We inspect tanks, quay walls and intakes for harbour and water authorities, and our crews want a vehicle that one person can carry to the edge and launch alone.
Please design a small tethered underwater inspection ROV with a camera and lamps.

1. Volume is 60 a year. Parts and assembly are to stay under €4,000 each, with any tooling paid back within the first year.
2. It must fit a case of 520 x 280 x 230 mm inside, weigh no more than 5.5 kg, and stand by itself on a deck or bed. The carrying point takes a 250 N snatch, and suits a gloved hand.
3. Depth rating is 50 m in fresh and sea water, IP68, from -5 to 45 °C.
4. Our console and tether stay. They deliver 48 V at up to 4.5 A, an RS-485 pair and a video pair, through a six-pin micro circular wet-mate connector with a 7/16-20 UNF thread. On-board loads are rated 200 W. Cutting the console's supply must stop every propeller.
5. The tether's strain relief ends in a 6 mm shackle. It may pull 900 N aft, aft and upward, or sideways.
6. Thrust is at least 20 N ahead and 4 N up or down, and it must turn on the spot. We don't need sideways travel.
7. It should float slightly and lie within 5° of level at rest in either water, and stay within 10° at full thrust on a slack tether.
8. The picture must look 40° to each side and 50° up and down while the vehicle keeps still. Light is at least 1,800 lm.
9. Our accessories clamp under the bow on a T-rail 16 mm wide, with a 9 mm web and a 5 mm flange.
10. A leak must be reported, and a flooded thruster must not flood the main electronics.
11. Electronics must come out with hand tools.

**Design reasoning**

**What the water and the case allow**

At 50 m the water presses with 0.5 MPa. Everything the vehicle displaces must be matched by its mass, so the 5.5 kg limit is really a limit on volume, about 5.5 litres. That settles the hull. A barrel 100 mm across and 335 long displaces 2.6 litres. At 120 mm it would displace 3.8, and the extra 1.2 kg of ballast would take my estimate of 4.8 kg to 6.0. I take 100 mm, which still holds a 70 mm wide board and a camera gimbal.

I weigh an open frame with separate bottles and a float on top. It would right itself better, but three thrusters and two lamps would each need a wet connector and an outside cable, and at €4,000 I'd rather spend that elsewhere. So the vehicle is one welded aluminium frame, with all wiring inside it. Sixty a year suits turning, milling, welding and printing. A mould of perhaps €8,000 would add €133 to each vehicle in the first year, and I would need several.

Two stern thrusters give surge and turning. For heave, a thruster on top of the hull fails on height: the hull's top is 130 mm above the skids' underside, and a 112 mm tunnel on it reaches 242, against 230. So the tunnel goes through the hull. It costs 70 mm of hull length, and leads have to pass beside it.

**A thin barrel with a hole through it**

The hull starts as 100 x 3.5 tube in 6061-T6 and is bored to a 2 mm wall. Hoop stress is 0.5 x 50 / 2 = 12.5 MPa. The wall is 2.7 at the seal seats and 3.5 in a 25 mm band beside the tunnel, where the opening cuts about half of the ring away. The seats are finished after welding, because the heat pulls them out of round.

Each end closure has two O-rings of 2 mm section in 1.6 mm glands. Depth pushes the closures in, so their lock only has to resist trapped air and the tether. The vent's relief valve opens at 0.03 MPa, which is 211 N on the hull's bore. With the 900 N pull, a 2 mm nylon cord round 338° carries 1,111 N over about 560 mm², or 2 MPa in shear. A ring of screws would need a thicker wall.

The tether pulls on an eye in the stern cap, on the thrust line, and not on the handle, where its drag would lift the bow. The sideways pull is the eye's worst: 900 N at its hole, 7.5 mm from a 20 x 8 root, gives 32 MPa. A shackle that binds pulls further out, so this needs a test.

**One thruster, three times**

A stern propeller needs 0.09 N m at 3,300 rpm for an estimated 13 N, and its seals 0.01. The gear motor gives 0.028 x 4.4 x 0.9 = 0.11. The smaller vertical motor gives 0.06, and needs all of it for 5 N down.

Magnetic couplings would do away with the rotating seal, but add magnets and a thin can to each unit. The cost aim decides for two spring-energised lip seals on a stainless shaft, with grease between them. They will wear, so the whole cartridge pulls out. Shaft, bearings, spacer, coupling and motor mount are the same in all three.

Going ahead, the shaft is pushed inward by 13 N of thrust and 10 N of water pressure on its 5 mm track. Its collar passes this to a 6 x 10 x 3 bearing and the motor mount. The propellers are 57 mm, printed in tough resin, with 1.5 mm to the duct. The ducts are turned from ABS, and each is cemented to a printed foot that stands in a seat milled in the rear strut.

The stern axes lie 85.5 mm out, which leaves 1 mm between duct and hull and makes the vehicle 240 wide. The lamps take the front of the same pods, well to the side of the lens, so that less lit silt shows in the picture.

**Looking round without turning**

A 9 g servo pans the printed gimbal through 24 and 40 teeth: 45° of pan takes 75° of servo. A second servo tilts the camera directly. The acrylic dome has a 44 mm inner radius and a 4.5 mm wall. I turn it from cast rod, since a blown dome thins unevenly and would need a separate flange for its seal. The lens passes 2.8 mm from it.

**Floating, and staying upright**

Two sealed skid tubes carry steel ballast on their floor. Flooded skids would be simpler, but would lose about 1 kg of lift while sparing only 0.74 kg of steel, and the vehicle would sink. The ballast winds along its rod to trim the pitch. Sea water adds 121 g of lift, which six more trim weights of 21 g take up. The handle is polypropylene, which floats, because it is the highest piece.

**Power, leads and leaks**

There are no cells, so the console's stop kills everything. A converter makes 13.8 V and sheds some 20 W into the stern cap, which the water cools. The loads draw 13.6 A at most, or 188 W. At 90% efficiency the tether gives 4.3 A.

Hull, two pods and the vertical motor's can are separate rooms. Their leads pass through potted metal penetrators with O-rings, and five probes report water. The power board and three speed controllers ride on the stern tray, the control board on the bow tray. Loops in the leads let each tray slide out; the lamps and the 48 V lead unplug on the way.

**Building and opening it**

The frame is welded, then its seats are cut, and it is leak-tested, anodised and painted. Penetrators go in first, then thrusters, lamps and ballast, and a vacuum proves each pod and the can. Stern cap with tray and bow ring with gimbal follow, each locked by its cord. Ducts, anodes, grille and handle come last. For service I pull a cord and pry at a notch.

**Check against the brief**

1. Cost: not costed. Shared cartridges, stock tube and no moulds serve it, but parts, assembly and the jigs for welding and ducts have to be priced before release.
2. Size: met, 455 x 240 x 205 mm. Mass: 4.8 kg estimated, to be weighed. The second tunnel of point 7 adds 84 mm of hull and, less its bore, about 0.5 kg. The skids can stay as they are, so that makes some 510 mm and 5.3 kg, both to be checked. It stands on its skids. Snatch: to be tested, at 45 °C too. The 17.5 x 10 grip sees about 17 MPa with 250 N midway between its pins, which are 139.5 mm apart. The hand's opening is 112 mm long with rounded corners, and 47 mm high over the tunnel's grille, to be tried with gloves.
3. Depth, sealing and temperature: to be tested, at 0.75 MPa. The hull's 12.5 MPa leaves wide room, even where welds soften the metal beside them to a yield of some 105 MPa. But a thin barrel buckles before it yields, so buckling and the stress round the tunnel's opening have to be worked out.
4. Supply: to be tested. The 188 W on board takes 4.3 A if the converter reaches 90%; the full 200 W would need 93%. The stop is met, and the connector fits, with four pins for the RS-485 and video pairs.
5. Tether pull: to be tested, sideways above all.
6. Thrust: 26 N ahead, 5 N down and 6 N up are estimates, the last two without the grille's loss, to be tested. Point 7 leaves 20 N of the 26. The vertical motor has no torque to spare at 5 N, but some at 4. Turning on the spot: met by opposed stern thrust, but only gently. At full power both propellers' torques act the same way, and 2 x 0.09 = 0.18 N m rolls the vehicle by some 30°, where point 7 allows 10°. So in a turn the controller must hold each propeller to a third of its 0.09 N m, which leaves about 4 N from each.
7. Float and level at rest: about 55 g of lift and within 2°, to be tested. Level at full thrust on a slack tether: missed. The centre of mass is only about 7 mm below the centre of buoyancy, so righting gives 4.8 x 9.81 x 0.0073 = 0.34 N m at most, while 26 N acting 24 mm above the centre of mass gives 0.62. The controller ramps thrust and limits it to the 20 N asked for, but at 10° the righting is 0.34 x sin 10° = 0.06 N m, which holds only 2.5 N, and above 0.34 / 0.024 = 14 N the vehicle turns over. Lower thrusters would run into the skids, and a top float would cost height. So a second vertical thruster must work against the first to hold the pitch, with all loads limited to 188 W. That takes 20 x 0.024 - 0.06 = 0.42 N m, or 5 N from each, 84 mm apart. That is all the vertical motor gives in an open tunnel, and the grilles take some of it, so both vertical thrusters need a stronger motor. Its room in the can has to be worked out, and the hold must be tested.
8. View: met, 45° and 60°. The lens sits ahead of the dome's centre, so some distortion is likely. Light: about 2,200 lm, to be tested. The lamps start dimmed, and the pilot turns them up in the water. One left on in air takes some 10 W with no water to cool it, and could burn a hand. So a thermal switch, glued to the metal at the back of each bezel, opens the lamp's lead at 60 °C. How hot the bezel gets before it opens is to be tested. Metal at 60 °C still burns a hand that stays on it for some seconds, so a switch that opens lower has to be chosen, and crews must not hold the vehicle by its lamps.
9. Rail: met, 16 mm wide with a 9 mm web and a 5 mm flange, and with 31.5 mm of straight flange to clamp.
10. Leaks: met for hull, pods and can, with five probes. That a flooded pod or can stays apart from the hull is to be tested, at its penetrator. Missed for the skids, which have no probe: a flooded one sinks the vehicle unannounced. Each needs a probe, at the cost of one more penetrator into the hull. The way of its lead has to be worked out, as the struts are solid and welded on.
11. Access: met. But changing between fresh and sea water means opening both skids.

One more weak spot is my own choice: the tunnel's mouth lies under the carrying hand. Crews must cut the supply before they lift it. That can be forgotten, and an open mouth 60 mm wide would let fingers reach the blades. So a grille printed in tough resin covers it, held by two screws in the tunnel's sides. Its slots are 6 mm wide and lie 8 mm above the blades. ISO 13857 asks for 10 mm behind such a slot, and from the top of the 4 mm grille there are 12. A wider slot would need more, so each print must be gauged. Its bars shut off a quarter of the mouth, which costs thrust, so the 4 N must be tested through it. The second thruster's mouth needs the same grille, and the 5 N that hold the pitch must be tested through both. The stern ducts are just as open, so they need grilles too, and the 20 N must be tested through those. The model that follows has no skid probes, no second vertical thruster, no stronger vertical motor, no stern grilles and no lamp switches that open below 60 °C yet, and all five hold up its release.

design.py (build123d, millimetres) builds the pieces and their assembly, and ends with product, the parts list, where each made piece names the folder of its shop programs. Its other words: bodies: what moves as one, the first standing still; joins: how the copies of a body hold; joints: a tree, each at 0 in the pose drawn; couples: gears, screws, belts and cables; cables: drawn only; order: each copy with the way it comes from, and how far; show: about six seconds of the product at work; in_place: wound, tied or threaded where it sits; yearly: how many are made in a year; spec: the ratings, loads, sizes and flows of such a product; drives: what moves each axis; balances: it walks, flies, swims or balances. Part 1 of 4:

FILE: design.py
"""Small tethered inspection ROV. x points to port, y aft from the hull's front face, z up. Turned pieces lie along their own y."""
from math import acos, atan, atan2, cos, degrees, hypot, pi, radians, sin, sqrt, tan

from build123d import *


# Layout
HULL_R, HULL_WALL, HULL_L, AXIS_Z = 50, 2, 335, 80
HULL_TUBE_WALL, BAND_L = 3.5, 25  # the tube is bored thin but for its seats and a band at the tunnel
POD_X, POD_R, POD_WALL, POD_FRONT, POD_L = 85.5, 16, 2, 65, 142
POD_TUBE_WALL = 2.5  # the ends keep it until they are welded
SKID_X, SKID_R, SKID_WALL, SKID_FRONT, SKID_L = 78.5, 22.5, 2, -38, 405
SKID_DROP = AXIS_Z - SKID_R
STRUT_ANGLE, STRUT_SPAN = degrees(atan2(SKID_DROP, SKID_X)), hypot(SKID_X, SKID_DROP)
FIN_L, FIN_T, FIN_R = 77, 18, 6  # section of struts and pylons
FRONT_STRUT_Y, PYLON_Y = 65.5, 163.5
REAR_STRUT_Y = 249
STRUT_HOLE_D, STRUT_HOLE_PITCH, STRUT_HOLE_AT = 13, 19.5, 62.5
PYLON_POCKET_YS, PYLON_POCKET_W, PYLON_FLOOR, PYLON_VENT_D = (-12, 29.5), 13, 2, 4  # the pylon is hollowed from the hull's side, and its floor shuts the pod off
POD_WIRE_D, POD_WIRE_Y = 12, POD_FRONT + POD_L / 2
REAR_HOLE_PITCH, ANODE_D, ANODE_T, ANODE_SCREW_DEPTH = 51, 20, 5, 10  # a zinc anode under each rear strut
CLEAR = {2: 2.4, 2.5: 2.9, 3: 3.4, 4: 4.5, 5: 5.5}  # ISO 273 clearance holes
TAPPING_PILOT, TAPPING_CLEAR = 1.75, 2.5
PRY_DEPTH, PRY_W, PRY_ANGLE = 1.5, 10, 130  # every closure has a notch for a screwdriver on its underside
LEAD_IN, ENTRY = 20, 0.4  # the angle of the cones that O-rings enter by, and the chamfer of each mouth
EDGE_BREAK = 0.3  # on cut edges that a hand or a lead meets

# Tunnel of the vertical thruster, in one piece with its motor can
TUNNEL_Y, TUNNEL_R, TUNNEL_BORE_R, TUNNEL_HALF, TUNNEL_CHAMFER = 166, 35, 30, 56, 2.5
TUNNEL_HOLE_D = 2 * TUNNEL_R + 0.2
WAIST_R, WAIST_HALF, WAIST_RUN = 31.5, 24, 7
CAN_TOP, CAN_FLOOR, CAN_BORE_R, WEB_T, WEB_R = 2, -53.5, 13.5, 8, 6.5
CAN_WIRE_D, CAN_WIRE_AT, CAN_WIRE_SLOPE, CAN_WIRE_L = 3.5, -49.8, 25, 20.5  # rises aft through a web, from the room under the motor into the hull
EAR_T, EAR_SCREW_R, EAR_SCREW_DEPTH = 2, 20.5, 6.5  # ears of the can's cap
CAN_OPENING_R, CAN_RECESS_R = 13, 15  # the can opens downward, where a cover on an O-ring holds the motor's plug and a leak probe
COVER_R, COVER_H, COVER_WALL, COVER_EDGE_R, COVER_EAR_T, COVER_SCREW_R = 14, 11, 2, 3, 3, 24
GRILLE_T, GRILLE_BAR, GRILLE_PITCH, GRILLE_BARS, GRILLE_BORE_R = 4, 1.6, 7.6, 7, 29.6  # over the mouth under the carrying hand; no slot is wider than 6
GRILLE_TAB_X, GRILLE_TAB_W, GRILLE_TAB_L, GRILLE_PLAY, GRILLE_SCREW_Y, GRILLE_SCREW_DEPTH = 38, 10, 13, 0.15, 8, 3.6  # its screws end within the tunnel's wall

# Penetrators: the leads of each pod and of the can are potted in a metal body with O-rings
PENETRATOR_RING, PENETRATOR_GLAND, PENETRATOR_FLANGE_D = (6.5, 1.5), 1.15, 11.5
PENETRATOR_D, PENETRATOR_PLAY, PENETRATOR_SEAT, PENETRATOR_HEAD, PENETRATOR_L = 9, 0.04, 60.5, 3.5, 16  # a flooded pod presses it on its seat in the pylon; a clip in the hull keeps it there
PENETRATOR_RING_YS, PENETRATOR_BORE_D, PENETRATOR_CUP = (-2.4, -5.4), 5, (8, 2.5)
CLIP_GROOVE_D, CLIP_D, CLIP_T, CLIP_GAP, CLIP_Y = 7, 14, 0.9, 5.8, -13.2  # DIN 6799
STUD_D, STUD_PITCH, STUD_L, STUD_FLANGE_T, STUD_HEAD, STUD_FLATS = 6, 0.75, 6, 2, 6, 8  # the can's is screwed into the tunnel from the stern
STUD_BORE_D, STUD_CUP, STUD_RECESS_D, STUD_HOLE_DEPTH, CAN_SPOT_D = 3.2, (5, 4), 9.8, 8.5, 13

# Saddles and handle; heights from the hull axis
SADDLE_YS, SADDLE_T, SADDLE_GAP, SADDLE_BLOCK, SADDLE_TOP = (93, 232.5), 15, 5.25, 17, 70.5
SADDLE_NECK, SADDLE_TIP_X, SADDLE_TIP_LAND, SADDLE_ARC_R = 61.5, 39, 2, 46
SADDLE_ROOT_R = 2.7
SADDLE_HOLES = [(10.5, 58, 4.8), (33, 42.5, 3)]
HANDLE_PIN_AT, HANDLE_PIN_D, HANDLE_PIN_L = 66, 5, 30
HANDLE_T, HANDLE_TOP, HANDLE_GRIP = 10, 124.5, 17.5
HANDLE_TOE, HANDLE_TOE_H, HANDLE_KNEE, HANDLE_BACK, HANDLE_OPENING = 24, 8, 110, 245, (106, 218)
HANDLE_RADII = dict(toe=3, knee=22, back=16, front=18, rear=14)
HANDLE_HOLES = [(37.5, 60, 8), (46.5, 69, 4.5), (67.5, 69, 29), (84.5, 89, 14), (98.5, 103, 10), (116, 116, 4.5), (218, 116, 4.5), (230, 103, 10), (231.5, 79.5, 4.5)]

# Keel rail for accessories
RAIL_Y, RAIL_FOOT_L, RAIL_L, RAIL_H, RAIL_W, RAIL_WEB, RAIL_FLANGE = 47, 39, 52, 16, 16, 9, 5
RAIL_RECESS_L, RAIL_RECESS_R = 35, 3.5
RAIL_HOLE = (17, 6, 4)  # from the front, below the hull, diameter

# Threaded ports: 7/16-20 UNF with an ISO 3601 O-ring 11.2 x 1.8
PORT_D, PORT_PITCH, PORT_RING, PORT_RECESS_R, PORT_RECESS = 11.11, 1.27, (11.2, 1.8), 7.8, 1.4
PORT_SINK_D, SENSOR_COLLAR = 11.5, 1.1  # each thread is countersunk, and the collar that centres the O-ring is shorter than the recess is deep
CONNECTOR_RING, CONNECTOR_GROOVE = (12.42, 1.78), (17.2, 12.4, 1.35)  # the MCBH carries a size 014 face seal under its hexagon
BOSS_R, BOSS_SEAT, BOSS_TOP = 12, 48.5, 54.5
BOSS_SPIGOT_R, BOSS_FOOT = 10, 42
CONNECTOR_Y, SENSOR_Y, SENSOR_ANGLE = 279, 122, 36
SENSOR_FLANGE_R, SENSOR_FLANGE_T, SENSOR_NOSE_R, SENSOR_H, SENSOR_FLATS, SENSOR_EDGE_R = 13, 2, 8.5, 6.5, 16, 1.2
CAPSULE_D, CAPSULE_H, CAPSULE_SINK = 9.5, 4, 1.5
SENSOR_SHANK_L, SENSOR_WIRE_D = 12.5, 4

# Hull spigots: two greased O-rings, and outside them a locking cord and a key pin
SEAT_R, SEAT_L, SPIGOT_PLAY, SPIGOT_L, MOUTH_R, LAND_R, LAND_L = 47.3, 20, 0.04, 18, 48.1, 47.8, 6.9
SPIGOT_BORE_R, LEDGE_R, LEDGE_Y = 44, 38, 4
HULL_RING, HULL_RING_YS, HULL_RING_W, HULL_RING_GLAND = (88, 2), (10.7, 14.7), 2.7, 1.6  # stretched 4%, squeezed 18%
CORD_R, CORD_D, CORD_Y, CORD_ARC, CORD_START, CORD_TAB = 47.7, 2, 4.8, 338, 5, (12, 2.5, 5)  # the cord leaves its groove so many degrees from the keel
CORD_SLOT_X, CORD_SLOT_L, CORD_SLOT_W = 14, 20, 2.5
KEY_Y, KEY_D, KEY_L, KEY_NOTCH_W = 1.5, 2, 6, 2.2
BOW_FLANGE_R, BOW_FLANGE_T = 49.5, 2
BRACKET_SCREW_R, BRACKET_SCREW_ANGLES = 40.7, (70, 130)
STERN_R, STERN_T, STERN_CHAMFER = 49.5, 5, 1.5
STERN_FLOOR, STERN_LEDGE_R, STERN_RIB_Y, STERN_RIB, STERN_RIB_R, SIDE_RIB_W = -1, 40.5, -10.5, (22, 70), 6, 8  # three ribs take the vent and the blind holes
VENT_Z = 25  # above the converter
TOW_EYE_Y, TOW_EYE_R, TOW_EYE_T, TOW_HOLE_D = -18, 10, 8, 6.5  # for the 6 mm shackle of the tether's strain relief, on the thrust line

# Dome
DOME_R, DOME_INNER_R, DOME_Y = 48.5, 44, -3
DOME_SEAT_R, DOME_MOUTH_R, DOME_SEAT_Y, DOME_KEY_L = 43.2, 43.9, -16.8, 8
DOME_RING, DOME_RING_YS, DOME_LAND_Y = (80, 2), (-10.7, -14.4), -6.7  # in grooves like the hull's
NOSE_BORE_R, NOSE_BORE_Y = 40, -7.5
DOME_CORD_D, DOME_CORD_Y, DOME_CORD_ARC, DOME_CORD_START = 1.5, -4.9, 228, 15  # from its gate over the top to the key pin
DOME_GATE_W, DOME_GATE_ANGLE = 22, 20  # to starboard of the keel

# Seats of pods and can: two greased O-rings. Lamp and thruster are pushed into the pod, so that no lead is wound up, and a screw underneath locks each
POD_SEAT_R, POD_SEAT_L, POD_SPIGOT_L, POD_PLAY, POD_MOUTH_L, CAN_SEAT_L = 14.2, 18, 15, 0.035, 6, 9
POD_RING, POD_RING_YS, CAN_RING_YS = (25.5, 1.5), (-8.5, -11.5), (-2.5, -5.7)
SMALL_RING_W, SMALL_RING_GLAND = 2, 1.2
POD_SCREW_Y, POD_SCREW_ANGLE, POD_SCREW_DEPTH = 3.2, 155, 5.2

# Thruster cartridge; y from the face that seats on the pod
CONE_L, CONE_TIP_R, CONE_ARC_R = 32, 6, 62
SEAL_D, SEAL_W = 9, 2.5  # two lip seals 5 x 9 x 2.5 with grease between them
BEARING_D, BEARING_W, BEARING_YS, BEARING_SHOULDER_D, BEARING_RELIEF_D = 10, 3, (10, 21), 5.6, 8.4  # SMR106
CAP_END, MOUNT_POCKET, MOUNT_SEAT = -17.2, (24, 13.2), -11.5  # the mount's flange is keyed in a pocket of the cap
MOUNT_FLANGE, MOUNT_FLANGE_T, MOUNT_HUB_D = (23.6, 13), 2.5, 14
MOUNT_PILOT_D, MOUNT_BORE_D, MOUNT_LIP_D, END_PLAY = 12, 10, BEARING_RELIEF_D, 0.05
MOUNT_SCREW_Y, MOUNT_SCREW_L, MOUNT_SCREW_TIP = -14.8, 6, 0.6  # two cone-point set screws
DIMPLE_D, DIMPLE_HOLE_D, DIMPLE_DRAW = 3.2, 1.5, 0.2  # their dimples lie a little toward the motor, so that they draw the mount onto its seat
TEST_PORT_X, TEST_PORT_Y, TEST_PORT_W, TEST_PORT_TAPPED, TEST_SEAL = 10.5, 12, 8, 6.5, (7.5, 3.6, 1)  # an M3 port to draw a vacuum in the pod or can
MOTOR_FACE, MOTOR_SCREW_R, MOTOR_SHAFT_D, MOTOR_SHAFT_L, MOTOR_PILOT_L = -17.5, 9.5, 3, 10, 1
STERN_MOTOR, VERTICAL_MOTOR, GEARHEAD_L = (26, 48), (24, 32), 13
COUPLING_D, COUPLING_Y, COUPLING_L, COUPLING_BORE_L, COUPLING_SCREW_Y = 9, -16, 18, 11, -11.5
SLOT_W, SLOT_DEPTH, TANG_W, TANG_L = 2.1, 4, 1.9, 5
JOURNAL_D, TRACK_D, SHAFT_D, SHAFT_THREAD_D = 6, 5, 4, 3  # the shaft steps down aft: no bearing touches the seal track, and no seal the pin hole or thread
SHAFT_FRONT, SHAFT_END, COLLAR_D, HUB_PLAY, WASHER_T = -1.5, 50, 7, 0.1, 0.5
DRIVE_PIN_D, DRIVE_PIN_L, DRIVE_PIN_Y = 1.5, 8, 35
HUB_R, HUB_Y, HUB_L = 5.5, 33, 11
PROPELLER_R, BLADES, RAKE, BLADE_EDGE_R = 28.5, 3, 11, 0.35
STERN_PITCH, VERTICAL_PITCH = 64, 44  # 13 N at 3300 rpm and 0.09 N m; 5 N down and 6 N up at 3000 rpm and 0.05 N m, without the grille's loss
BLADE = [(3.5, 7, 4.8), (8, 10.5, 3), (13, 14, 2.1), (18, 16.5, 1.7), (23, 16, 1.4), (26.5, 12.5, 1.2), (29, 7.5, 1.1)]  # radius, chord, thickness; the root thickens into the hub
PROPELLER_TURN = dict(port=4, starboard=-50, vertical=93)

# Duct
DUCT_Y, DUCT_L, DUCT_BORE_R, DUCT_LIP, DUCT_THROAT, DUCT_TAIL_R = 229, 40, 30, 0.8, 10, 33
DUCT_R = 34.5  # clears the welded hull and skid by 1
DUCT_SCREW_PITCH, DUCT_SCREW_ROWS, DUCT_FOOT_RIM, INSERT_D = 26, (0, -11), 4.5, 4
DUCT_SEAT_DEPTH, DUCT_SEAT_PLAY = 1, 0.15  # the foot stands in a seat that is milled true to the pod after welding
DUCT_FOOT = POD_X * sin(radians(STRUT_ANGLE)) - FIN_T / 2 + DUCT_SEAT_DEPTH
DUCT_SCREW_AT = POD_X * cos(radians(STRUT_ANGLE))

# Lamp
BEZEL_L, BEZEL_FRONT_R, BEZEL_ARC_R, WINDOW_H = 14, 13.5, 42, 7.5
WINDOW_SEAT_R, WINDOW_SEAT_Y, WINDOW_THREAD_D, WINDOW_END, WINDOW_BORE_R = 11.6, 10, 22, 5, 8
WINDOW_RING, WINDOW_RING_Y, THIN_RING_W, THIN_RING_GLAND = (21, 1), 12.2, 1.3, 0.8
LAMP_FLOOR, LAMP_WELL_R, BEZEL_HOLLOW_R, BEZEL_HOLLOW_Y = 0.5, 10.45, 11, -6
LAMP_BOARD_R, LAMP_SCREW_X, LAMP_WIRE_AT, LAMP_WIRE_D, BOARD_T = 10, 7, 6.8, 6, 1.6
LAMP_SWITCH, LAMP_SWITCH_AT = (9, 5), 5.5  # a thermal switch on the back of each bezel, across from the leads
REFLECTOR_Y, REFLECTOR_THROAT_R, REFLECTOR_MOUTH_R, REFLECTOR_ARC_R = 4.3, 5, 7.2, 30
WINDOW_NOTCH_W, WINDOW_NOTCH_R = 2.5, 12.3  # for a pin spanner

# Skids
SKID_CAP_NECK, TIP_NUT_D, TIP_NUT_SLOT_W, TIP_NUT_SLOT_DEPTH = 2.5, 6.2, 1, 1.2
TIP_NUT_TOP, TIP_NUT_L, TIP_NUT_TAPPED, TIP_NUT_SINK_D = 24.5, 14, 8, 3.8
TIP_RING, TIP_RING_Y = (4.5, 1), -3
SKID_SEAT_R, SKID_SEAT_L, SKID_SPIGOT_L, SKID_RING, SKID_RING_YS = 21, 13, 12, (37, 2.5), (-3.5, -8.5)
SKID_RING_W, SKID_RING_GLAND = 3.4, 2.1
SKID_HOLLOW_R, SKID_HOLLOW_Y, FUNNEL_R, ROD_L = 16, 2, 6.2, 440  # a funnel leads the tie rod into a guide, which holds it in line with the tip nut
SLUG_D, SLUG_L, SLUGS, WEIGHT_L, BALLAST_Y = 18, 35, 5, 11, 13  # ballast on the floor of each skid, with a trim weight at each end
BALLAST_DROP, BALLAST_ROD_L, BALLAST_SOCKET_L, SOCKET_MOUTH_R = SKID_R - SKID_WALL - SLUG_D / 2 - 0.2, 420, 6, 3.75  # its rod stands in both caps

# Gimbal; places from its centre
GIMBAL_Y = -12.5
FRAME_W, FRAME_H, FRAME_DEPTH, FRAME_CORNER, FRAME_SIDE, FRAME_BAR = 58, 63, 8, 11, 4.5, 4
HORN_X, HORN_T, HORN_L, HORN_W, HORN_HUB_D = 25.8, 1.5, 18, 4, 6
BUSH_D, BUSH_L, BUSH_FLANGE_D, BUSH_FLANGE_T, EYE_D, EYE_T, EYE_GAP, ARM_W = 4, 3.1, 5.5, 1, 4.25, 2.5, 0.3, 8
MODULE, SECTOR_TEETH, PINION_TEETH, SECTOR_HALF, GEAR_Z, GEAR_T, BACKLASH = 1, 40, 24, 6, -31, 3, 0.25
PINION_Y = MODULE * (SECTOR_TEETH + PINION_TEETH) / 2
SERVO_BODY, SERVO_W, SERVO_BOTTOM, SERVO_TOP, SERVO_DOME, SERVO_SPLINE = (-6, 17), 12, -18, 4.5, 8.5, 12  # 9 g servo, from the face of its ears
SERVO_EARS, SERVO_EAR_T, SERVO_HOLES, SPLINE_D = (-10.5, 21.5), 2, (-8.3, 19.3), 4.8
TILT_SERVO_X, CARRIER_WALL, CARRIER_PLATE = 13, 5, (-10, -7)
CAMERA_W, CAMERA_HOLES, CAMERA_Y, LENS_FRONT = 36, 31, -12, -31
HOLDER_W, HOLDER_H, LENS_D = 16, 8, 14
BRACKET_T, BRACKET_BORE_R, SHELF_T, SHELF_END, LEG_X, LEG_TOP = 4, 35, 5, 50, (34, 38.5), 8

# Trays and boards; heights from the hull axis
TRAY_T, TRAY_TOP, STANDOFF_D, STANDOFF_L, TRAY_CORNER = 2, -19, 4.2, 8, 3
BOARD_Z = TRAY_TOP - TRAY_T + STANDOFF_L
BOW_TRAY_W, BOW_TRAY_YS = 68, (33, 127)
BOW_TRAY_SCREWS = [(x, y) for x in (-24, 24) for y in (37.5, 46)]
STERN_TRAY_W, STERN_TRAY_FRONT, STERN_TRAY_NECK_W, STERN_TRAY_NECK_Y = 74, 216, 42, 323
STERN_TRAY_BEND_R, STERN_TRAY_FLANGE_END, STERN_SCREW_X, STERN_SCREW_Z = 2, -34, 7, -28.5
STERN_FACE = HULL_L - STERN_FLOOR
CONTROL_BOARD, CONTROL_Y, POWER_BOARD, POWER_Y, BOARD_INSET, BOARD_HOLE_D = (62, 72), 88, (70, 92), 264, 4, 3.2
CONVERTER, CONVERTER_HOLES = (58, 37, 13), (47.2, 26.2)  # quarter brick, on thermal paste against the stern cap
ESC, ESC_Y, ESC_XS, ESC_HOLES = (17, 34, 7), 247, (20, 0, -20), 26
PROBE_D, PROBE_L, PROBE_YS = 8, 25, (112, 313)
SPONGE_PROBE, POD_PROBE_AT = (4, 10, 2), (83, -12.8)  # one lies on the floor of each pod and of the can
POWER_PLUG, MOTOR_PLUG, LAMP_PLUG, CAN_PLUG = (7, 25, 8), (11.5, 20, 5.2), (7.5, 14, 5), (10, 14, 5)  # Micro-Fit 3.0, MR30 and JST-XH pairs
TETHER_PLUG_AT, MOTOR_PLUG_AT, LAMP_PLUG_AT, CAN_PLUG_Z = (-4, 270, 16), (100, 8), (POD_X - 6, 100, -1), -58
CONTROL_SOCKETS = dict(pan=(13, -30), tilt=(1, -30), camera=(-12, -30), depth=(26, 12), leak=(26, -4), link=(-8, 30), tether=(13, 30))
POWER_SOCKETS = dict(port=(17, -40), vertical=(0, -40), starboard=(-17, -40), port_signal=(-29, -20), vertical_signal=(-29, -26.5), starboard_signal=(-29, -33),
                     supply=(18, 40), link=(-29, -3), port_lamp=(30.5, 17.5), starboard_lamp=(30.5, 5.5), leak=(-21, 40),
                     starboard_leak=(-13, 40), vertical_leak=(-5, 40), port_leak=(3, 40))


# Sections. A point is (r, y), or (r, y, R) at the end of an arc; R > 0 turns left.
def backwards(points):
    arcs = [-p[2] if len(p) > 2 else 0 for p in points[1:]] + [0]
    return [(*p[:2], arc) if arc else p[:2] for p, arc in zip(points, arcs)][::-1]


def flipped(points, about=0):
    """The same contour at the other end of a piece."""
    return backwards([(p[0], about - p[1], *[-r for r in p[2:]]) for p in points])


def broken(r, y, before, after):
    """The two ends of the edge break at a square corner; before and after are the ways that its faces run from it."""
    return [(r + way.X * EDGE_BREAK, y + way.Y * EDGE_BREAK) for way in (before, after)]


def sweep_r(rise, run):
    """The radius of an arc that leaves a line and stands rise off it after run."""
    return (rise**2 + run**2) / (2 * rise)


def outline(points, plane=Plane.XY):
    with BuildSketch(plane) as sketch:
        with BuildLine():
            for a, b in zip(points, points[1:] + [points[0][:2]]):
                if len(b) > 2:
                    RadiusArc(a[:2], b[:2], -b[2])
                elif a[:2] != b:
                    Line(a[:2], b)
        make_face()
    return sketch.sketch


def section(outside, inside):
    return outline(outside + backwards(inside))


def groove(y0, y1, r, land):
    """A groove from y0 to y1 with its floor at r, in a face of radius land."""
    mouth = land + (0.3 if land > r else -0.3)
    return outline([(r, y0), (mouth, y0), (mouth, y1), (r, y1)])


def ring_grooves(ys, width, floor):
    return [(y - width / 2, y + width / 2, floor) for y in ys]


def seat(r, length, bore):
    """A sealing bore that starts at y = 0 with a 15 degree lead-in."""
    return [(r + 0.4, 0), (r, 1.5), (r, length), (bore, length + r - bore)]


def ramp(rise):
    """The length of a lead-in cone."""
    return rise / tan(radians(LEAD_IN))


def entry(r):
    return [(r + ENTRY, 0), (r, ramp(ENTRY))]


def corded_mouth(r, cord, seat_r):
    """A chamfered mouth that the O-rings pass unsqueezed. The cord's groove runs out in the cone to the seat, so that they meet no edge."""
    start, end, floor = cord
    cone = start + 0.75 * (end - start)
    return entry(r) + [(r, start), (floor, start), (floor, cone), (seat_r, cone + ramp(floor - seat_r))]


def cord_groove(y, d, floor_side, r):
    """Half of the room for a locking cord that lies at radius r."""
    return (y - d / 2 - 0.1, y + d / 2 + 0.1, r + floor_side * (d / 2 + 0.05))


def pry_flat(r, side):
    """A notch in a cap's seating face, outside its spigot of radius r."""
    return Solid.make_box(2 * r, PRY_DEPTH, r, Plane((-r, 0, r + 0.1 if side > 0 else -2 * r - 0.1)))


def gear(teeth, first, last):
    """Involute teeth first to last, counted from the one on +y."""
    pitch = MODULE * teeth / 2
    base, root, tip = pitch * cos(radians(20)), pitch - 1.25 * MODULE, pitch + MODULE
    involute = lambda r: tan(acos(min(base / r, 1))) - acos(min(base / r, 1))
    half = lambda r: (pi * MODULE / 2 - BACKLASH / 2) / (2 * pitch) + involute(pitch) - involute(r)
    flank = [root + (tip - root) * k / 5 for k in range(6)]
    at = lambda k, r, side: (-r * sin(2 * pi * k / teeth + side * half(r)), r * cos(2 * pi * k / teeth + side * half(r)))
    return [([at(k, r, -1) for r in flank], [at(k, r, 1) for r in flank[::-1]]) for k in range(first, last + 1)]


def toothed(flanks, closing=()):
    with BuildSketch(Plane.XY.offset(GEAR_Z)) as sketch:
        with BuildLine():
            for (up, down), after in zip(flanks, flanks[1:] + [None]):
                Spline(up)
                Line(up[-1], down[0])
                Spline(down)
                Polyline(down[-1], *([after[0][0]] if after else [*closing, flanks[0][0][0]]))
        make_face()
    return sketch.sketch


def along(start, way):
    """A plane at start whose normal is way: holes are extruded from it."""
    return Plane(origin=start, z_dir=way)


def bore(start, way, d, depth, point=False):
    """A hole's room, with the cone of a 140 degree drill if point."""
    tip = d / 2 * tan(radians(20)) if point else 0
    side = Vector(way).cross(Vector(0.3, 0.5, 0.8))
    face = outline([(0, 0), (d / 2, 0), (d / 2, depth), (0, depth + tip)], Plane(origin=start, x_dir=side, z_dir=side.cross(Vector(way))))
    return Solid.revolve(face.face(), 360, Axis(start, way))


def sink(start, way, d):
    """The room of a 90 degree countersink."""
    return Solid.make_cone(d / 2, 0, d / 2, along(start, way))


def radial(angle):
    """The direction in the x-z plane at that angle from the top toward port."""
    return Vector(sin(radians(angle)), 0, cos(radians(angle)))


def corners(board):
    return [(sx * (board[0] / 2 - BOARD_INSET), sy * (board[1] / 2 - BOARD_INSET)) for sx in (-1, 1) for sy in (-1, 1)]


UP, DOWN, AFT, FORE, PORT = Vector(0, 0, 1), Vector(0, 0, -1), Vector(0, 1, 0), Vector(0, -1, 0), Vector(1, 0, 0)
OUTWARD, INWARD = PORT, -PORT  # in a section
SIDES = (1, -1)
BOTTOM = (Align.CENTER, Align.CENTER, Align.MIN)
TOP = (Align.CENTER, Align.CENTER, Align.MAX)

# Welded body
BAY_R, BAND_R, BAND_Y = HULL_R - HULL_WALL, HULL_R - HULL_TUBE_WALL, (HULL_L - BAND_L) / 2
HULL_MOUTH = corded_mouth(MOUTH_R, cord_groove(CORD_Y, CORD_D, 1, CORD_R), SEAT_R)
HULL_SEAT = HULL_MOUTH + [(SEAT_R, SEAT_L), (BAY_R, SEAT_L), (BAY_R, BAND_Y), (BAND_R, BAND_Y)]
HULL_OUTSIDE = [(HULL_R - 0.5, 0), (HULL_R, 0.5), (HULL_R, HULL_L - 0.5), (HULL_R - 0.5, HULL_L)]
CORD_SLOTS = [(-CORD_SLOT_X, CORD_Y), (CORD_SLOT_X, HULL_L - CORD_Y)]
HULL_PORTS = [(CONNECTOR_Y, 0), (SENSOR_Y, SENSOR_ANGLE)]
HULL_PYLON_HOLES = [(y, side * 90, d) for side in SIDES for y, d in [(POD_WIRE_Y, PENETRATOR_D + 1)] + [(PYLON_Y + end, PYLON_VENT_D) for end in PYLON_POCKET_YS]]
KEY_NOTCH_DEPTH = KEY_Y + KEY_NOTCH_W / 2 + 0.2


def make_hull():
    with BuildPart() as hull:
        revolve(section(HULL_OUTSIDE, HULL_SEAT + flipped(HULL_SEAT, HULL_L)), Axis.Y)
        with Locations((0, TUNNEL_Y, 0)):
            Cylinder(TUNNEL_HOLE_D / 2, 2 * TUNNEL_HALF, mode=Mode.SUBTRACT)
        for y, angle in HULL_PORTS:
            add(bore(AFT * y + radial(angle) * BOSS_SEAT, radial(angle), 2 * BOSS_R + 0.4, 5), mode=Mode.SUBTRACT)
            add(bore(AFT * y, radial(angle), 2 * BOSS_SPIGOT_R + 0.2, HULL_R), mode=Mode.SUBTRACT)
        for y, angle, d in HULL_PYLON_HOLES:
            add(bore(AFT * y, radial(angle), d, HULL_R + 1), mode=Mode.SUBTRACT)
        with BuildSketch(Plane.XY.offset(-LEDGE_R)):  # key notches and cord slots
            with Locations((0, 0), (0, HULL_L)):
                SlotOverall(2 * KEY_NOTCH_DEPTH, KEY_NOTCH_W, rotation=90)
            with Locations(CORD_SLOTS):
                SlotOverall(CORD_SLOT_L, CORD_SLOT_W)
        extrude(amount=-HULL_R, mode=Mode.SUBTRACT)
        with Locations([Pos(0, y, 0) * Rot(0, side * PRY_ANGLE, 0) * Pos(0, 0, HULL_R) for y in (0, HULL_L) for side in SIDES]):
            Box(PRY_W, 2 * PRY_DEPTH, PRY_W, mode=Mode.SUBTRACT)
    return hull.part


POD_BORE_R = POD_R - POD_WALL
POD_MOUTH_R = POD_SEAT_R + 0.4
POD_SEAT = entry(POD_MOUTH_R) + [(POD_MOUTH_R, POD_MOUTH_L), (POD_SEAT_R, POD_MOUTH_L + ramp(POD_MOUTH_R - POD_SEAT_R)), (POD_SEAT_R, POD_SEAT_L), (POD_BORE_R, POD_SEAT_L)]
TUNNEL_END = [(TUNNEL_R - TUNNEL_CHAMFER, -TUNNEL_HALF), (TUNNEL_R, TUNNEL_CHAMFER - TUNNEL_HALF), (TUNNEL_R, -WAIST_HALF - WAIST_RUN), (WAIST_R, -WAIST_HALF)]
TUNNEL_OUTSIDE = TUNNEL_END + flipped(TUNNEL_END)
TUNNEL_MOUTH = [(TUNNEL_BORE_R, CAN_TOP), (TUNNEL_BORE_R, TUNNEL_HALF - 0.5), (TUNNEL_BORE_R + 0.5, TUNNEL_HALF)]
CAN_RECESS_Y = SMALL_RING_GLAND - TUNNEL_HALF
CAN_OPENING = [(CAN_RECESS_R, -TUNNEL_HALF), (CAN_RECESS_R, CAN_RECESS_Y), (CAN_OPENING_R, CAN_RECESS_Y), (CAN_OPENING_R, CAN_FLOOR)]
CAN_BORE = [(CAN_BORE_R, CAN_FLOOR)] + flipped(seat(POD_SEAT_R, CAN_SEAT_L, CAN_BORE_R), CAN_TOP)
CAN_WIRE_START, CAN_WIRE_WAY = Vector(0, CAN_WIRE_AT, -CAN_BORE_R), Vector(0, sin(radians(CAN_WIRE_SLOPE)), -cos(radians(CAN_WIRE_SLOPE)))
CAN_SPOT = CAN_WIRE_START + CAN_WIRE_WAY * CAN_WIRE_L
CAN_SCREWS = [((0, y, side * r), way) for y, r, way in ((CAN_TOP, EAR_SCREW_R, FORE), (-TUNNEL_HALF, COVER_SCREW_R, AFT)) for side in SIDES]


def water_ways():
    """The two passages between the can, the tunnel's wall and the webs."""
    with BuildSketch(Plane.XZ.offset(-CAN_TOP)) as ways:
        Circle(TUNNEL_BORE_R)
        Circle(POD_R, mode=Mode.SUBTRACT)
        Rectangle(WEB_T, 2 * TUNNEL_R, mode=Mode.SUBTRACT)
        fillet(ways.vertices().filter_by(lambda v: abs(abs(v.X) - WEB_T / 2) < 0.01), WEB_R)
    return ways.sketch


def make_tunnel():
    with BuildPart() as tunnel:
        revolve(section(TUNNEL_OUTSIDE, CAN_OPENING + CAN_BORE + TUNNEL_MOUTH), Axis.Y)
        extrude(water_ways(), amount=CAN_TOP + TUNNEL_HALF, dir=FORE, mode=Mode.SUBTRACT)
        outlets = tunnel.faces().sort_by(Axis.Y)[0].inner_wires().sort_by(SortBy.LENGTH)[-2:]
        chamfer(outlets.edges(), EDGE_BREAK)
        add(bore(CAN_WIRE_START - CAN_WIRE_WAY * 2, CAN_WIRE_WAY, CAN_WIRE_D, CAN_WIRE_L + 4), mode=Mode.SUBTRACT)
        add(bore(CAN_SPOT, CAN_WIRE_WAY, CAN_SPOT_D, CAN_SPOT_D), mode=Mode.SUBTRACT)
        add(bore(CAN_SPOT, -CAN_WIRE_WAY, STUD_RECESS_D, PENETRATOR_GLAND), mode=Mode.SUBTRACT)
        add(bore(CAN_SPOT, -CAN_WIRE_WAY, STUD_D, STUD_HOLE_DEPTH, point=True), mode=Mode.SUBTRACT)
        for place, way in CAN_SCREWS:
            add(bore(place, way, 3, EAR_SCREW_DEPTH, point=True), mode=Mode.SUBTRACT)
        for side in SIDES:
            add(bore((side * TUNNEL_R, TUNNEL_HALF - GRILLE_SCREW_Y, 0), PORT * -side, 3, GRILLE_SCREW_DEPTH, point=True), mode=Mode.SUBTRACT)
    return tunnel.part


def grille_slots():
    with BuildSketch(Plane.XZ) as slots:
        Circle(GRILLE_BORE_R)
        with GridLocations(GRILLE_PITCH, 0, GRILLE_BARS, 1):
            Rectangle(GRILLE_BAR, 2 * TUNNEL_R, mode=Mode.SUBTRACT)
        Rectangle(2 * TUNNEL_R, GRILLE_BAR, mode=Mode.SUBTRACT)
    return slots.sketch


def make_tunnel_grille():
    """y = 0 is the tunnel's rim; two tabs reach down outside it."""
    with BuildPart() as grille:
        with BuildSketch(Plane.XZ):
            Circle(TUNNEL_R)
            Rectangle(2 * GRILLE_TAB_X, GRILLE_TAB_W)
        extrude(amount=-GRILLE_T)
        extrude(grille_slots(), amount=GRILLE_T, dir=AFT, mode=Mode.SUBTRACT)
        with BuildSketch(Plane.XZ):
            Rectangle(2 * GRILLE_TAB_X, GRILLE_TAB_W)
            Circle(TUNNEL_R + GRILLE_PLAY, mode=Mode.SUBTRACT)
        extrude(amount=GRILLE_TAB_L)
        for side in SIDES:
            add(bore((side * GRILLE_TAB_X, -GRILLE_SCREW_Y, 0), PORT * -side, CLEAR[3], GRILLE_TAB_X - TUNNEL_R), mode=Mode.SUBTRACT)
    return grille.part


def saddle_outline():
    on_hull = lambda x: (x, sqrt(HULL_R**2 - x**2))
    tip = Vector(on_hull(SADDLE_TIP_X)) * (1 + SADDLE_TIP_LAND / HULL_R)
    with BuildSketch() as sketch:
        add(outline([on_hull(SADDLE_GAP), (*on_hull(SADDLE_TIP_X), -HULL_R), (tip.X, tip.Y), (SADDLE_BLOCK, SADDLE_NECK, SADDLE_ARC_R), (SADDLE_BLOCK, SADDLE_TOP), (SADDLE_GAP, SADDLE_TOP)]))
        fillet(sketch.vertices().sort_by_distance((SADDLE_BLOCK, SADDLE_NECK, 0))[0], SADDLE_ROOT_R)
        fillet(sketch.vertices().group_by(Axis.Y)[-1], 0.8)
    return sketch.sketch


def make_saddle():
    with BuildPart() as saddle:
        extrude(saddle_outline(), amount=SADDLE_T / 2, both=True)
        for x, y, d in SADDLE_HOLES:
            with Locations((x, y, SADDLE_T / 2)):
                Hole(d / 2)
        add(bore(AFT * HANDLE_PIN_AT, PORT, HANDLE_PIN_D - 0.02, SADDLE_BLOCK + 1), mode=Mode.SUBTRACT)  # reamed through each pair in one pass
    return saddle.part


def fin(span, far_r):
    """A bar along z between the hull, whose axis is y, and a tube that lies span above it."""
    with BuildPart() as bar:
        with BuildSketch():
            RectangleRounded(FIN_T, FIN_L, FIN_R)
        extrude(amount=span)
        for z, r in ((0, HULL_R), (span, far_r)):
            with Locations((0, 0, z)):
                Cylinder(r, 2 * FIN_L, rotation=(90, 0, 0), mode=Mode.SUBTRACT)
    return bar.part


PYLON_POCKET_TOP, PENETRATOR_MOUTH_D = POD_X - POD_R - PYLON_FLOOR, PENETRATOR_D + 0.9


def pylon_pocket():
    with BuildSketch() as sketch:
        SlotCenterPoint((0, sum(PYLON_POCKET_YS) / 2), (0, PYLON_POCKET_YS[1]), PYLON_POCKET_W)
    return sketch.sketch


def make_pylon():
    seat_at = (0, POD_WIRE_Y - PYLON_Y, PENETRATOR_SEAT)
    with BuildPart() as pylon:
        add(fin(POD_X, POD_R))
        extrude(pylon_pocket(), amount=PYLON_POCKET_TOP, mode=Mode.SUBTRACT)
        add(bore(seat_at, UP, POD_WIRE_D, POD_R), mode=Mode.SUBTRACT)
        add(bore(seat_at, DOWN, PENETRATOR_D, PENETRATOR_L), mode=Mode.SUBTRACT)
        with Locations(along(seat_at, DOWN)):  # lead-in for the O-rings
            Cone(PENETRATOR_MOUTH_D / 2, 0, PENETRATOR_MOUTH_D / 2 / tan(radians(30)), align=BOTTOM, mode=Mode.SUBTRACT)
    return pylon.part


STRUT_HOLES = [(k * STRUT_HOLE_PITCH, STRUT_HOLE_AT, STRUT_HOLE_D) for k in (-1, 0, 1)]
REAR_STRUT_HOLES = [(side * REAR_HOLE_PITCH / 2, STRUT_HOLE_AT, STRUT_HOLE_D) for side in SIDES]
DUCT_FOOT_SIZE, DUCT_SEAT_AT = (2 * DUCT_FOOT_RIM - DUCT_SCREW_ROWS[1], 2 * DUCT_FOOT_RIM + DUCT_SCREW_PITCH), DUCT_SCREW_AT + DUCT_SCREW_ROWS[1] / 2
DUCT_SCREW_HOLES = [(k * DUCT_SCREW_PITCH / 2, DUCT_SCREW_AT + row, CLEAR[3]) for row in DUCT_SCREW_ROWS for k in SIDES]


def make_front_strut():
    with BuildPart() as strut:
        add(fin(STRUT_SPAN, SKID_R))
        for y, z, d in STRUT_HOLES:
            add(bore((-FIN_T, y, z), PORT, d, 2 * FIN_T), mode=Mode.SUBTRACT)
    return strut.part


def duct_seat():
    with BuildSketch(Plane(origin=(-FIN_T / 2, 0, DUCT_SEAT_AT), x_dir=UP, z_dir=-PORT)) as sketch:
        RectangleRounded(*(size + 2 * DUCT_SEAT_PLAY for size in DUCT_FOOT_SIZE), DUCT_FOOT_RIM + DUCT_SEAT_PLAY)
    return sketch.sketch


def make_rear_strut():
    with BuildPart() as strut:
        add(fin(STRUT_SPAN, SKID_R))
        for y, z, d in REAR_STRUT_HOLES + DUCT_SCREW_HOLES:
            add(bore((-FIN_T, y, z), PORT, d, 2 * FIN_T), mode=Mode.SUBTRACT)
        extrude(duct_seat(), amount=DUCT_SEAT_DEPTH, dir=PORT, mode=Mode.SUBTRACT)
        add(bore((FIN_T / 2, 0, DUCT_SEAT_AT), -PORT, 4, ANODE_SCREW_DEPTH, point=True), mode=Mode.SUBTRACT)
    return strut.part


POD_HOLES = [(POD_L / 2, -90, POD_WIRE_D)] + [(y, POD_SCREW_ANGLE, CLEAR[3]) for y in (POD_SCREW_Y, POD_L - POD_SCREW_Y)]


def make_pod_tube():
    with BuildPart() as tube:
        revolve(section([(POD_R, 0), (POD_R, POD_L)], POD_SEAT + flipped(POD_SEAT, POD_L)), Axis.Y)
        for y, angle, d in POD_HOLES:
            add(bore(AFT * y, radial(angle), d, POD_R + 1), mode=Mode.SUBTRACT)
    return tube.part


SKID_SEAT = seat(SKID_SEAT_R, SKID_SEAT_L, SKID_R - SKID_WALL)


def make_skid_tube():
    with BuildPart() as tube:
        revolve(section([(SKID_R, 0), (SKID_R, SKID_L)], SKID_SEAT + flipped(SKID_SEAT, SKID_L)), Axis.Y)
    return tube.part


def port(face, way, length, recess=PORT_RECESS):
    """The room of a threaded port with its countersink and O-ring recess."""
    with BuildPart() as room:
        add(bore(face, way, PORT_D, length))
        add(sink(face + way * recess, way, PORT_SINK_D))
        if recess:
            add(bore(face, way, 2 * PORT_RECESS_R, recess))
    return room.part


BOSS_OUTSIDE = [(BOSS_SPIGOT_R - 0.5, BOSS_FOOT), (BOSS_SPIGOT_R, BOSS_FOOT + 0.5), (BOSS_SPIGOT_R, BOSS_SEAT), (BOSS_R, BOSS_SEAT), (BOSS_R, BOSS_TOP - 0.5), (BOSS_R - 0.5, BOSS_TOP)]


def boss(recess):
    with BuildPart() as body:
        revolve(section(BOSS_OUTSIDE, [(0, BOSS_FOOT), (0, BOSS_TOP)]), Axis.Y)
        add(port(AFT * BOSS_TOP, FORE, BOSS_TOP - BOSS_FOOT, recess), mode=Mode.SUBTRACT)
    return body.part


def make_port_boss():
    return boss(PORT_RECESS)


def make_connector_boss():
    """Its face is flat, for the connector's own O-ring."""
    return boss(0)


RAIL_SIDE, RAIL_STEP = [(0, 0), (0, -RAIL_H), (RAIL_FOOT_L, -RAIL_H), (RAIL_L, 0)], (RAIL_W - RAIL_WEB) / 2


def rail_recess(side):
    """Beside the web; it runs out at the front and toward the hull."""
    with BuildSketch(Plane.XY.offset(side * RAIL_W / 2)) as sketch:
        with Locations((RAIL_RECESS_L, RAIL_FLANGE - RAIL_H)):
            RectangleRounded(RAIL_RECESS_L + 2 * RAIL_RECESS_R, RAIL_H + 2, RAIL_RECESS_R, align=(Align.MAX, Align.MIN))
    return sketch.sketch


def make_keel_rail():
    with BuildPart() as rail:
        extrude(outline(RAIL_SIDE), amount=RAIL_W / 2, both=True)
        for side in SIDES:
            extrude(rail_recess(side), amount=RAIL_STEP, dir=DOWN * side, mode=Mode.SUBTRACT)
        with Locations((RAIL_HOLE[0], -RAIL_HOLE[1], RAIL_W / 2)):
            Hole(RAIL_HOLE[2] / 2)
    return rail.part


def handle_outline():
    front, rear = HANDLE_OPENING
    under = HANDLE_TOP - HANDLE_GRIP
    places = dict(toe=(HANDLE_TOE, HULL_R + HANDLE_TOE_H), knee=(HANDLE_KNEE, HANDLE_TOP), back=(HANDLE_BACK, HANDLE_TOP), front=(front, under), rear=(rear, under))
    with BuildSketch() as sketch:
        add(outline([(HANDLE_TOE, HULL_R), (front, HULL_R), places["front"], places["rear"], (rear, HULL_R), (HANDLE_BACK, HULL_R), places["back"], places["knee"], places["toe"]]))
        for name, place in places.items():
            fillet(sketch.vertices().sort_by_distance((*place, 0))[0], HANDLE_RADII[name])
        fillet(sketch.vertices().sort_by_distance((HANDLE_TOE, HULL_R, 0))[0], HANDLE_RADII["toe"])
    return sketch.sketch


HANDLE_PIN_HOLES = [(y, HANDLE_PIN_AT, CLEAR[HANDLE_PIN_D]) for y in SADDLE_YS]


def make_handle():
    with BuildPart() as handle:
        extrude(handle_outline(), amount=HANDLE_T / 2, both=True)
        chamfer(handle.edges().filter_by(Plane.XY), 0.3)
        for y, z, d in HANDLE_HOLES + HANDLE_PIN_HOLES:
            with Locations((y, z, HANDLE_T / 2)):
                Hole(d / 2)
    return handle.part


# Hull closures; y = 0 is the hull's end
SPIGOT_R = SEAT_R - SPIGOT_PLAY
HULL_SPIGOT = [(LAND_R, 0), (LAND_R, LAND_L), (SPIGOT_R, LAND_L + 1), (SPIGOT_R, SPIGOT_L - 1.2), (SPIGOT_R - 0.5, SPIGOT_L)]
HULL_SPIGOT_BORE = [(SPIGOT_BORE_R, LEDGE_Y), (SPIGOT_BORE_R, SPIGOT_L - 0.5), (SPIGOT_BORE_R + 0.5, SPIGOT_L)]
HULL_SPIGOT_GROOVES = [cord_groove(CORD_Y, CORD_D, -1, CORD_R)] + ring_grooves(HULL_RING_YS, HULL_RING_W, SEAT_R - HULL_RING_GLAND)
KEY_TOP, KEY_HOLE_D, KEY_HOLE_DEPTH = HULL_R - 0.2, KEY_D - 0.02, 5
DOME_SPIGOT_R, DOME_LAND_R = DOME_SEAT_R - 0.05, DOME_MOUTH_R - 0.1
BOW_NOSE = [(DOME_SPIGOT_R - 0.3, DOME_SEAT_Y), (DOME_SPIGOT_R, DOME_SEAT_Y + 0.5), (DOME_SPIGOT_R, DOME_LAND_Y - 1), (DOME_LAND_R, DOME_LAND_Y), (DOME_LAND_R, -BOW_FLANGE_T)]
BOW_FRONT = BOW_NOSE + broken(BOW_FLANGE_R, -BOW_FLANGE_T, INWARD, AFT)
BOW_BACK = broken(BOW_FLANGE_R, 0, FORE, INWARD) + HULL_SPIGOT
BOW_OPENING = broken(NOSE_BORE_R, DOME_SEAT_Y, OUTWARD, AFT) + [(NOSE_BORE_R, NOSE_BORE_Y)] + broken(LEDGE_R, NOSE_BORE_Y, OUTWARD, AFT)
BOW_BORE = broken(LEDGE_R, LEDGE_Y, FORE, OUTWARD) + HULL_SPIGOT_BORE
DOME_SPIGOT_GROOVES = ring_grooves(DOME_RING_YS, HULL_RING_W, DOME_SEAT_R - HULL_RING_GLAND) + [cord_groove(DOME_CORD_Y, DOME_CORD_D, -1, DOME_MOUTH_R)]
BRACKET_SCREWS = [radial(side * angle) * BRACKET_SCREW_R for side in SIDES for angle in BRACKET_SCREW_ANGLES]
DOME_KEY_TOP, DOME_KEY_DEPTH, BRACKET_SCREW_DEPTH, STERN_SCREW_DEPTH = DOME_R - 0.3, 4.3, 6.2, 6.5


def make_bow_ring():
    with BuildPart() as ring:
        revolve(section(BOW_FRONT + BOW_BACK, BOW_OPENING + BOW_BORE), Axis.Y)
        for each in HULL_SPIGOT_GROOVES:
            revolve(groove(*each, LAND_R), Axis.Y, mode=Mode.SUBTRACT)
        for each in DOME_SPIGOT_GROOVES:
            revolve(groove(*each, DOME_LAND_R), Axis.Y, mode=Mode.SUBTRACT)
        add(bore((0, KEY_Y, -LAND_R), UP, KEY_HOLE_D, KEY_HOLE_DEPTH, point=True), mode=Mode.SUBTRACT)
        add(bore((DOME_LAND_R, DOME_CORD_Y, 0), -PORT, KEY_HOLE_D, DOME_KEY_DEPTH, point=True), mode=Mode.SUBTRACT)
        for place in BRACKET_SCREWS:
            add(bore(place + AFT * LEDGE_Y, FORE, 2.5, BRACKET_SCREW_DEPTH, point=True), mode=Mode.SUBTRACT)
    return ring.part

TOW_EYE = [(0, TOW_EYE_Y - TOW_EYE_R), (TOW_EYE_R, TOW_EYE_Y, TOW_EYE_R), (TOW_EYE_R, STERN_RIB_Y)]
STERN_OUTSIDE = [(STERN_R - STERN_CHAMFER, -STERN_T), (STERN_R, STERN_CHAMFER - STERN_T)] + broken(STERN_R, 0, FORE, INWARD) + HULL_SPIGOT
STERN_HOLLOW = [(STERN_LEDGE_R, STERN_FLOOR)] + broken(STERN_LEDGE_R, LEDGE_Y, FORE, OUTWARD) + HULL_SPIGOT_BORE
CONVERTER_SCREWS = [(sx * CONVERTER_HOLES[0] / 2, sz * CONVERTER_HOLES[1] / 2) for sx in SIDES for sz in SIDES]
STERN_TRAY_SCREWS = [(side * STERN_SCREW_X, STERN_SCREW_Z) for side in SIDES]
VENT = Vector(0, STERN_RIB_Y, VENT_Z)
TOW_HOLE_MOUTHS, TOW_SINK_D = [(Vector(side * TOW_EYE_T / 2, TOW_EYE_Y, 0), PORT * -side) for side in SIDES], TOW_HOLE_D + 2 * EDGE_BREAK


def stern_ribs():
    with BuildSketch(Plane.XZ.offset(STERN_T)) as ribs:
        RectangleRounded(*STERN_RIB, STERN_RIB_R)
        with GridLocations(CONVERTER_HOLES[0], 0, 2, 1):
            SlotCenterToCenter(CONVERTER_HOLES[1], SIDE_RIB_W, rotation=90)
    return ribs.sketch


def make_stern_cap():
    with BuildPart() as cap:
        revolve(outline(TOW_EYE + [(0, STERN_RIB_Y)]), Axis.Y)
        with Locations(AFT * TOW_EYE_Y):
            Box(TOW_EYE_T, STERN_R, STERN_R, mode=Mode.INTERSECT)
            Cylinder(TOW_HOLE_D / 2, STERN_R, rotation=(0, 90, 0), mode=Mode.SUBTRACT)
        for place, way in TOW_HOLE_MOUTHS:
            add(sink(place, way, TOW_SINK_D), mode=Mode.SUBTRACT)
        extrude(stern_ribs(), amount=-STERN_T - STERN_RIB_Y, dir=FORE)
        revolve(section([(0, -STERN_T)] + STERN_OUTSIDE, [(0, STERN_FLOOR)] + STERN_HOLLOW), Axis.Y)
        rib_tops = cap.faces().filter_by(Plane.XZ).group_by(Axis.Y)[0]
        chamfer([edge for top in rib_tops for edge in top.outer_wire().edges()], EDGE_BREAK)
        add(port(VENT, AFT, STERN_FLOOR - STERN_RIB_Y), mode=Mode.SUBTRACT)
        for each in HULL_SPIGOT_GROOVES:
            revolve(groove(*each, LAND_R), Axis.Y, mode=Mode.SUBTRACT)
        add(bore((0, KEY_Y, -LAND_R), UP, KEY_HOLE_D, KEY_HOLE_DEPTH, point=True), mode=Mode.SUBTRACT)
        for x, z in CONVERTER_SCREWS + STERN_TRAY_SCREWS:
            add(bore((x, STERN_FLOOR, z), FORE, 3, STERN_SCREW_DEPTH, point=True), mode=Mode.SUBTRACT)
    return cap.part


DOME_STEP_Y, DOME_STEP_R = DOME_SEAT_Y - 0.4, 0.6
DOME_OUTSIDE = [(0, DOME_Y - DOME_R), (DOME_R, DOME_Y, DOME_R), (DOME_R, -BOW_FLANGE_T)]
DOME_MOUTH = flipped(corded_mouth(DOME_MOUTH_R, cord_groove(-BOW_FLANGE_T - DOME_CORD_Y, DOME_CORD_D, 1, DOME_MOUTH_R), DOME_SEAT_R), -BOW_FLANGE_T)
DOME_STEP = [(DOME_SEAT_R - DOME_STEP_R, DOME_STEP_Y), (DOME_SEAT_R, DOME_STEP_Y + DOME_STEP_R, DOME_STEP_R)]
DOME_VAULT = [(0, DOME_Y - DOME_INNER_R), (sqrt(DOME_INNER_R**2 - (DOME_STEP_Y - DOME_Y) ** 2), DOME_STEP_Y, DOME_INNER_R)]
DOME_NOTCH_FLOOR, DOME_NOTCH_W = DOME_CORD_Y - 1.3, 2.5


def make_dome():
    with BuildPart() as dome:
        revolve(section(DOME_OUTSIDE, DOME_VAULT + DOME_STEP + DOME_MOUTH), Axis.Y)
        with BuildSketch(Plane.XZ.offset(-DOME_NOTCH_FLOOR)):  # the key's notch; the cord's gate, which is also the notch to pry at
            with Locations((DOME_R, 0)):
                Rectangle(DOME_R / 2, DOME_NOTCH_W)
            with Locations(Rot(0, 0, -DOME_GATE_ANGLE) * Pos(0, -DOME_R)):
                Rectangle(DOME_GATE_W, DOME_R / 2)
        extrude(amount=DOME_NOTCH_FLOOR, mode=Mode.SUBTRACT)
    return dome.part


SENSOR_SHANK = [(PORT_D / 2 - 0.9, -SENSOR_SHANK_L), (PORT_D / 2, 0.9 - SENSOR_SHANK_L), (PORT_D / 2, 0)] + broken(SENSOR_FLANGE_R, 0, INWARD, AFT)
SENSOR_NOSE = [(SENSOR_NOSE_R, SENSOR_FLANGE_T), (SENSOR_NOSE_R, SENSOR_H - SENSOR_EDGE_R), (SENSOR_NOSE_R - SENSOR_EDGE_R, SENSOR_H, SENSOR_EDGE_R)]
SENSOR_HEAD = broken(SENSOR_FLANGE_R, SENSOR_FLANGE_T, FORE, INWARD) + SENSOR_NOSE
CAPSULE_Y, CAPSULE_SEAT_D = SENSOR_H - CAPSULE_SINK - CAPSULE_H, CAPSULE_D + 0.1
SENSOR_INSIDE = [(SENSOR_WIRE_D / 2, -SENSOR_SHANK_L), (SENSOR_WIRE_D / 2, CAPSULE_Y), (CAPSULE_SEAT_D / 2, CAPSULE_Y)] + broken(CAPSULE_SEAT_D / 2, SENSOR_H, FORE, OUTWARD)
SENSOR_RELIEF = (-SENSOR_COLLAR - 2, -SENSOR_COLLAR, 4.6)


def make_sensor_housing():
    with BuildPart() as housing:
        revolve(section(SENSOR_SHANK + SENSOR_HEAD, SENSOR_INSIDE), Axis.Y)
        revolve(groove(*SENSOR_RELIEF, PORT_D / 2), Axis.Y, mode=Mode.SUBTRACT)
        with BuildSketch(Plane.XZ.offset(-SENSOR_FLANGE_T)):
            Circle(SENSOR_FLANGE_R)
            RegularPolygon(SENSOR_FLATS / 2, 6, major_radius=False, mode=Mode.SUBTRACT)
        extrude(amount=-SENSOR_H, mode=Mode.SUBTRACT)
    return housing.part


# Thruster cartridge
POD_SPIGOT_R, POD_LAND_R = POD_SEAT_R - POD_PLAY, POD_MOUTH_R - 0.08
POD_SPIGOT, TAIL_SPIGOT = ([(POD_SPIGOT_R - 0.4, end), (POD_SPIGOT_R, end + 0.8), (POD_SPIGOT_R, -POD_MOUTH_L - 0.6), (POD_LAND_R, 0.2 - POD_MOUTH_L), (POD_LAND_R, 0), (POD_R, 0)] for end in (-POD_SPIGOT_L, CAP_END))
POD_SPIGOT_GROOVES, CAN_SPIGOT_GROOVES = (ring_grooves(ys, SMALL_RING_W, POD_SEAT_R - SMALL_RING_GLAND) for ys in (POD_RING_YS, CAN_RING_YS))
POD_SCREW_MOUTH = Vector(0, -POD_SCREW_Y, POD_LAND_R)
CONE = [(POD_R, 1), (CONE_TIP_R, CONE_L, CONE_ARC_R)]
SEAL_Y, BEARING_FLOOR, MOUNT_NOSE = CONE_L - 2 * SEAL_W - 0.5, BEARING_YS[1] + BEARING_W, BEARING_YS[0] - END_PLAY
MOUNT_PILOT_FLOOR, BEARING_RELIEF_Y = BEARING_YS[0] + 0.2, BEARING_FLOOR + 0.5
TAIL_BORE = [(MOUNT_PILOT_D / 2 + 0.3, CAP_END), (MOUNT_PILOT_D / 2 + 0.3, MOUNT_SEAT), (MOUNT_PILOT_D / 2, MOUNT_SEAT + 0.3), (MOUNT_PILOT_D / 2, MOUNT_PILOT_FLOOR), (BEARING_D / 2 + 0.3, MOUNT_PILOT_FLOOR),
             (BEARING_D / 2, MOUNT_PILOT_FLOOR + 0.3), (BEARING_D / 2, BEARING_FLOOR), (BEARING_RELIEF_D / 2, BEARING_FLOOR), (BEARING_RELIEF_D / 2, BEARING_RELIEF_Y), (BEARING_SHOULDER_D / 2, BEARING_RELIEF_Y)]
SEAL_BORE = [(BEARING_SHOULDER_D / 2, SEAL_Y), (SEAL_D / 2, SEAL_Y), (SEAL_D / 2, CONE_L - 0.4), (SEAL_D / 2 + 0.2, CONE_L)]
TEST_PORT = Vector(TEST_PORT_X, TEST_PORT_Y, 0)


def oblong(size, y):
    with BuildSketch(Plane.XZ.offset(-y)) as sketch:
        SlotOverall(*size)
    return sketch.sketch


def test_port_notch():
    with BuildSketch(Plane.XZ.offset(-TEST_PORT_Y)) as sketch:
        SlotCenterPoint((POD_R, 0), (TEST_PORT_X, 0), TEST_PORT_W)
    return sketch.sketch


def cartridge_room():
    """What is cut from each thruster's cap: the seats, the mount's pocket and screw holes, and the test port."""
    with BuildPart() as room:
        revolve(section(TAIL_BORE + SEAL_BORE, [(0, CAP_END), (0, CONE_L)]), Axis.Y)
        extrude(oblong(MOUNT_POCKET, CAP_END), amount=MOUNT_SEAT - CAP_END, dir=AFT)
        add(bore((0, MOUNT_SCREW_Y, -POD_R), UP, 3, 2 * POD_R))
        add(bore(TEST_PORT, FORE, 2.5, TEST_PORT_Y - MOUNT_SEAT + 1))
        add(bore(TEST_PORT, FORE, 3, TEST_PORT_TAPPED))
        extrude(test_port_notch(), amount=CONE_L, dir=AFT)
    return room.part
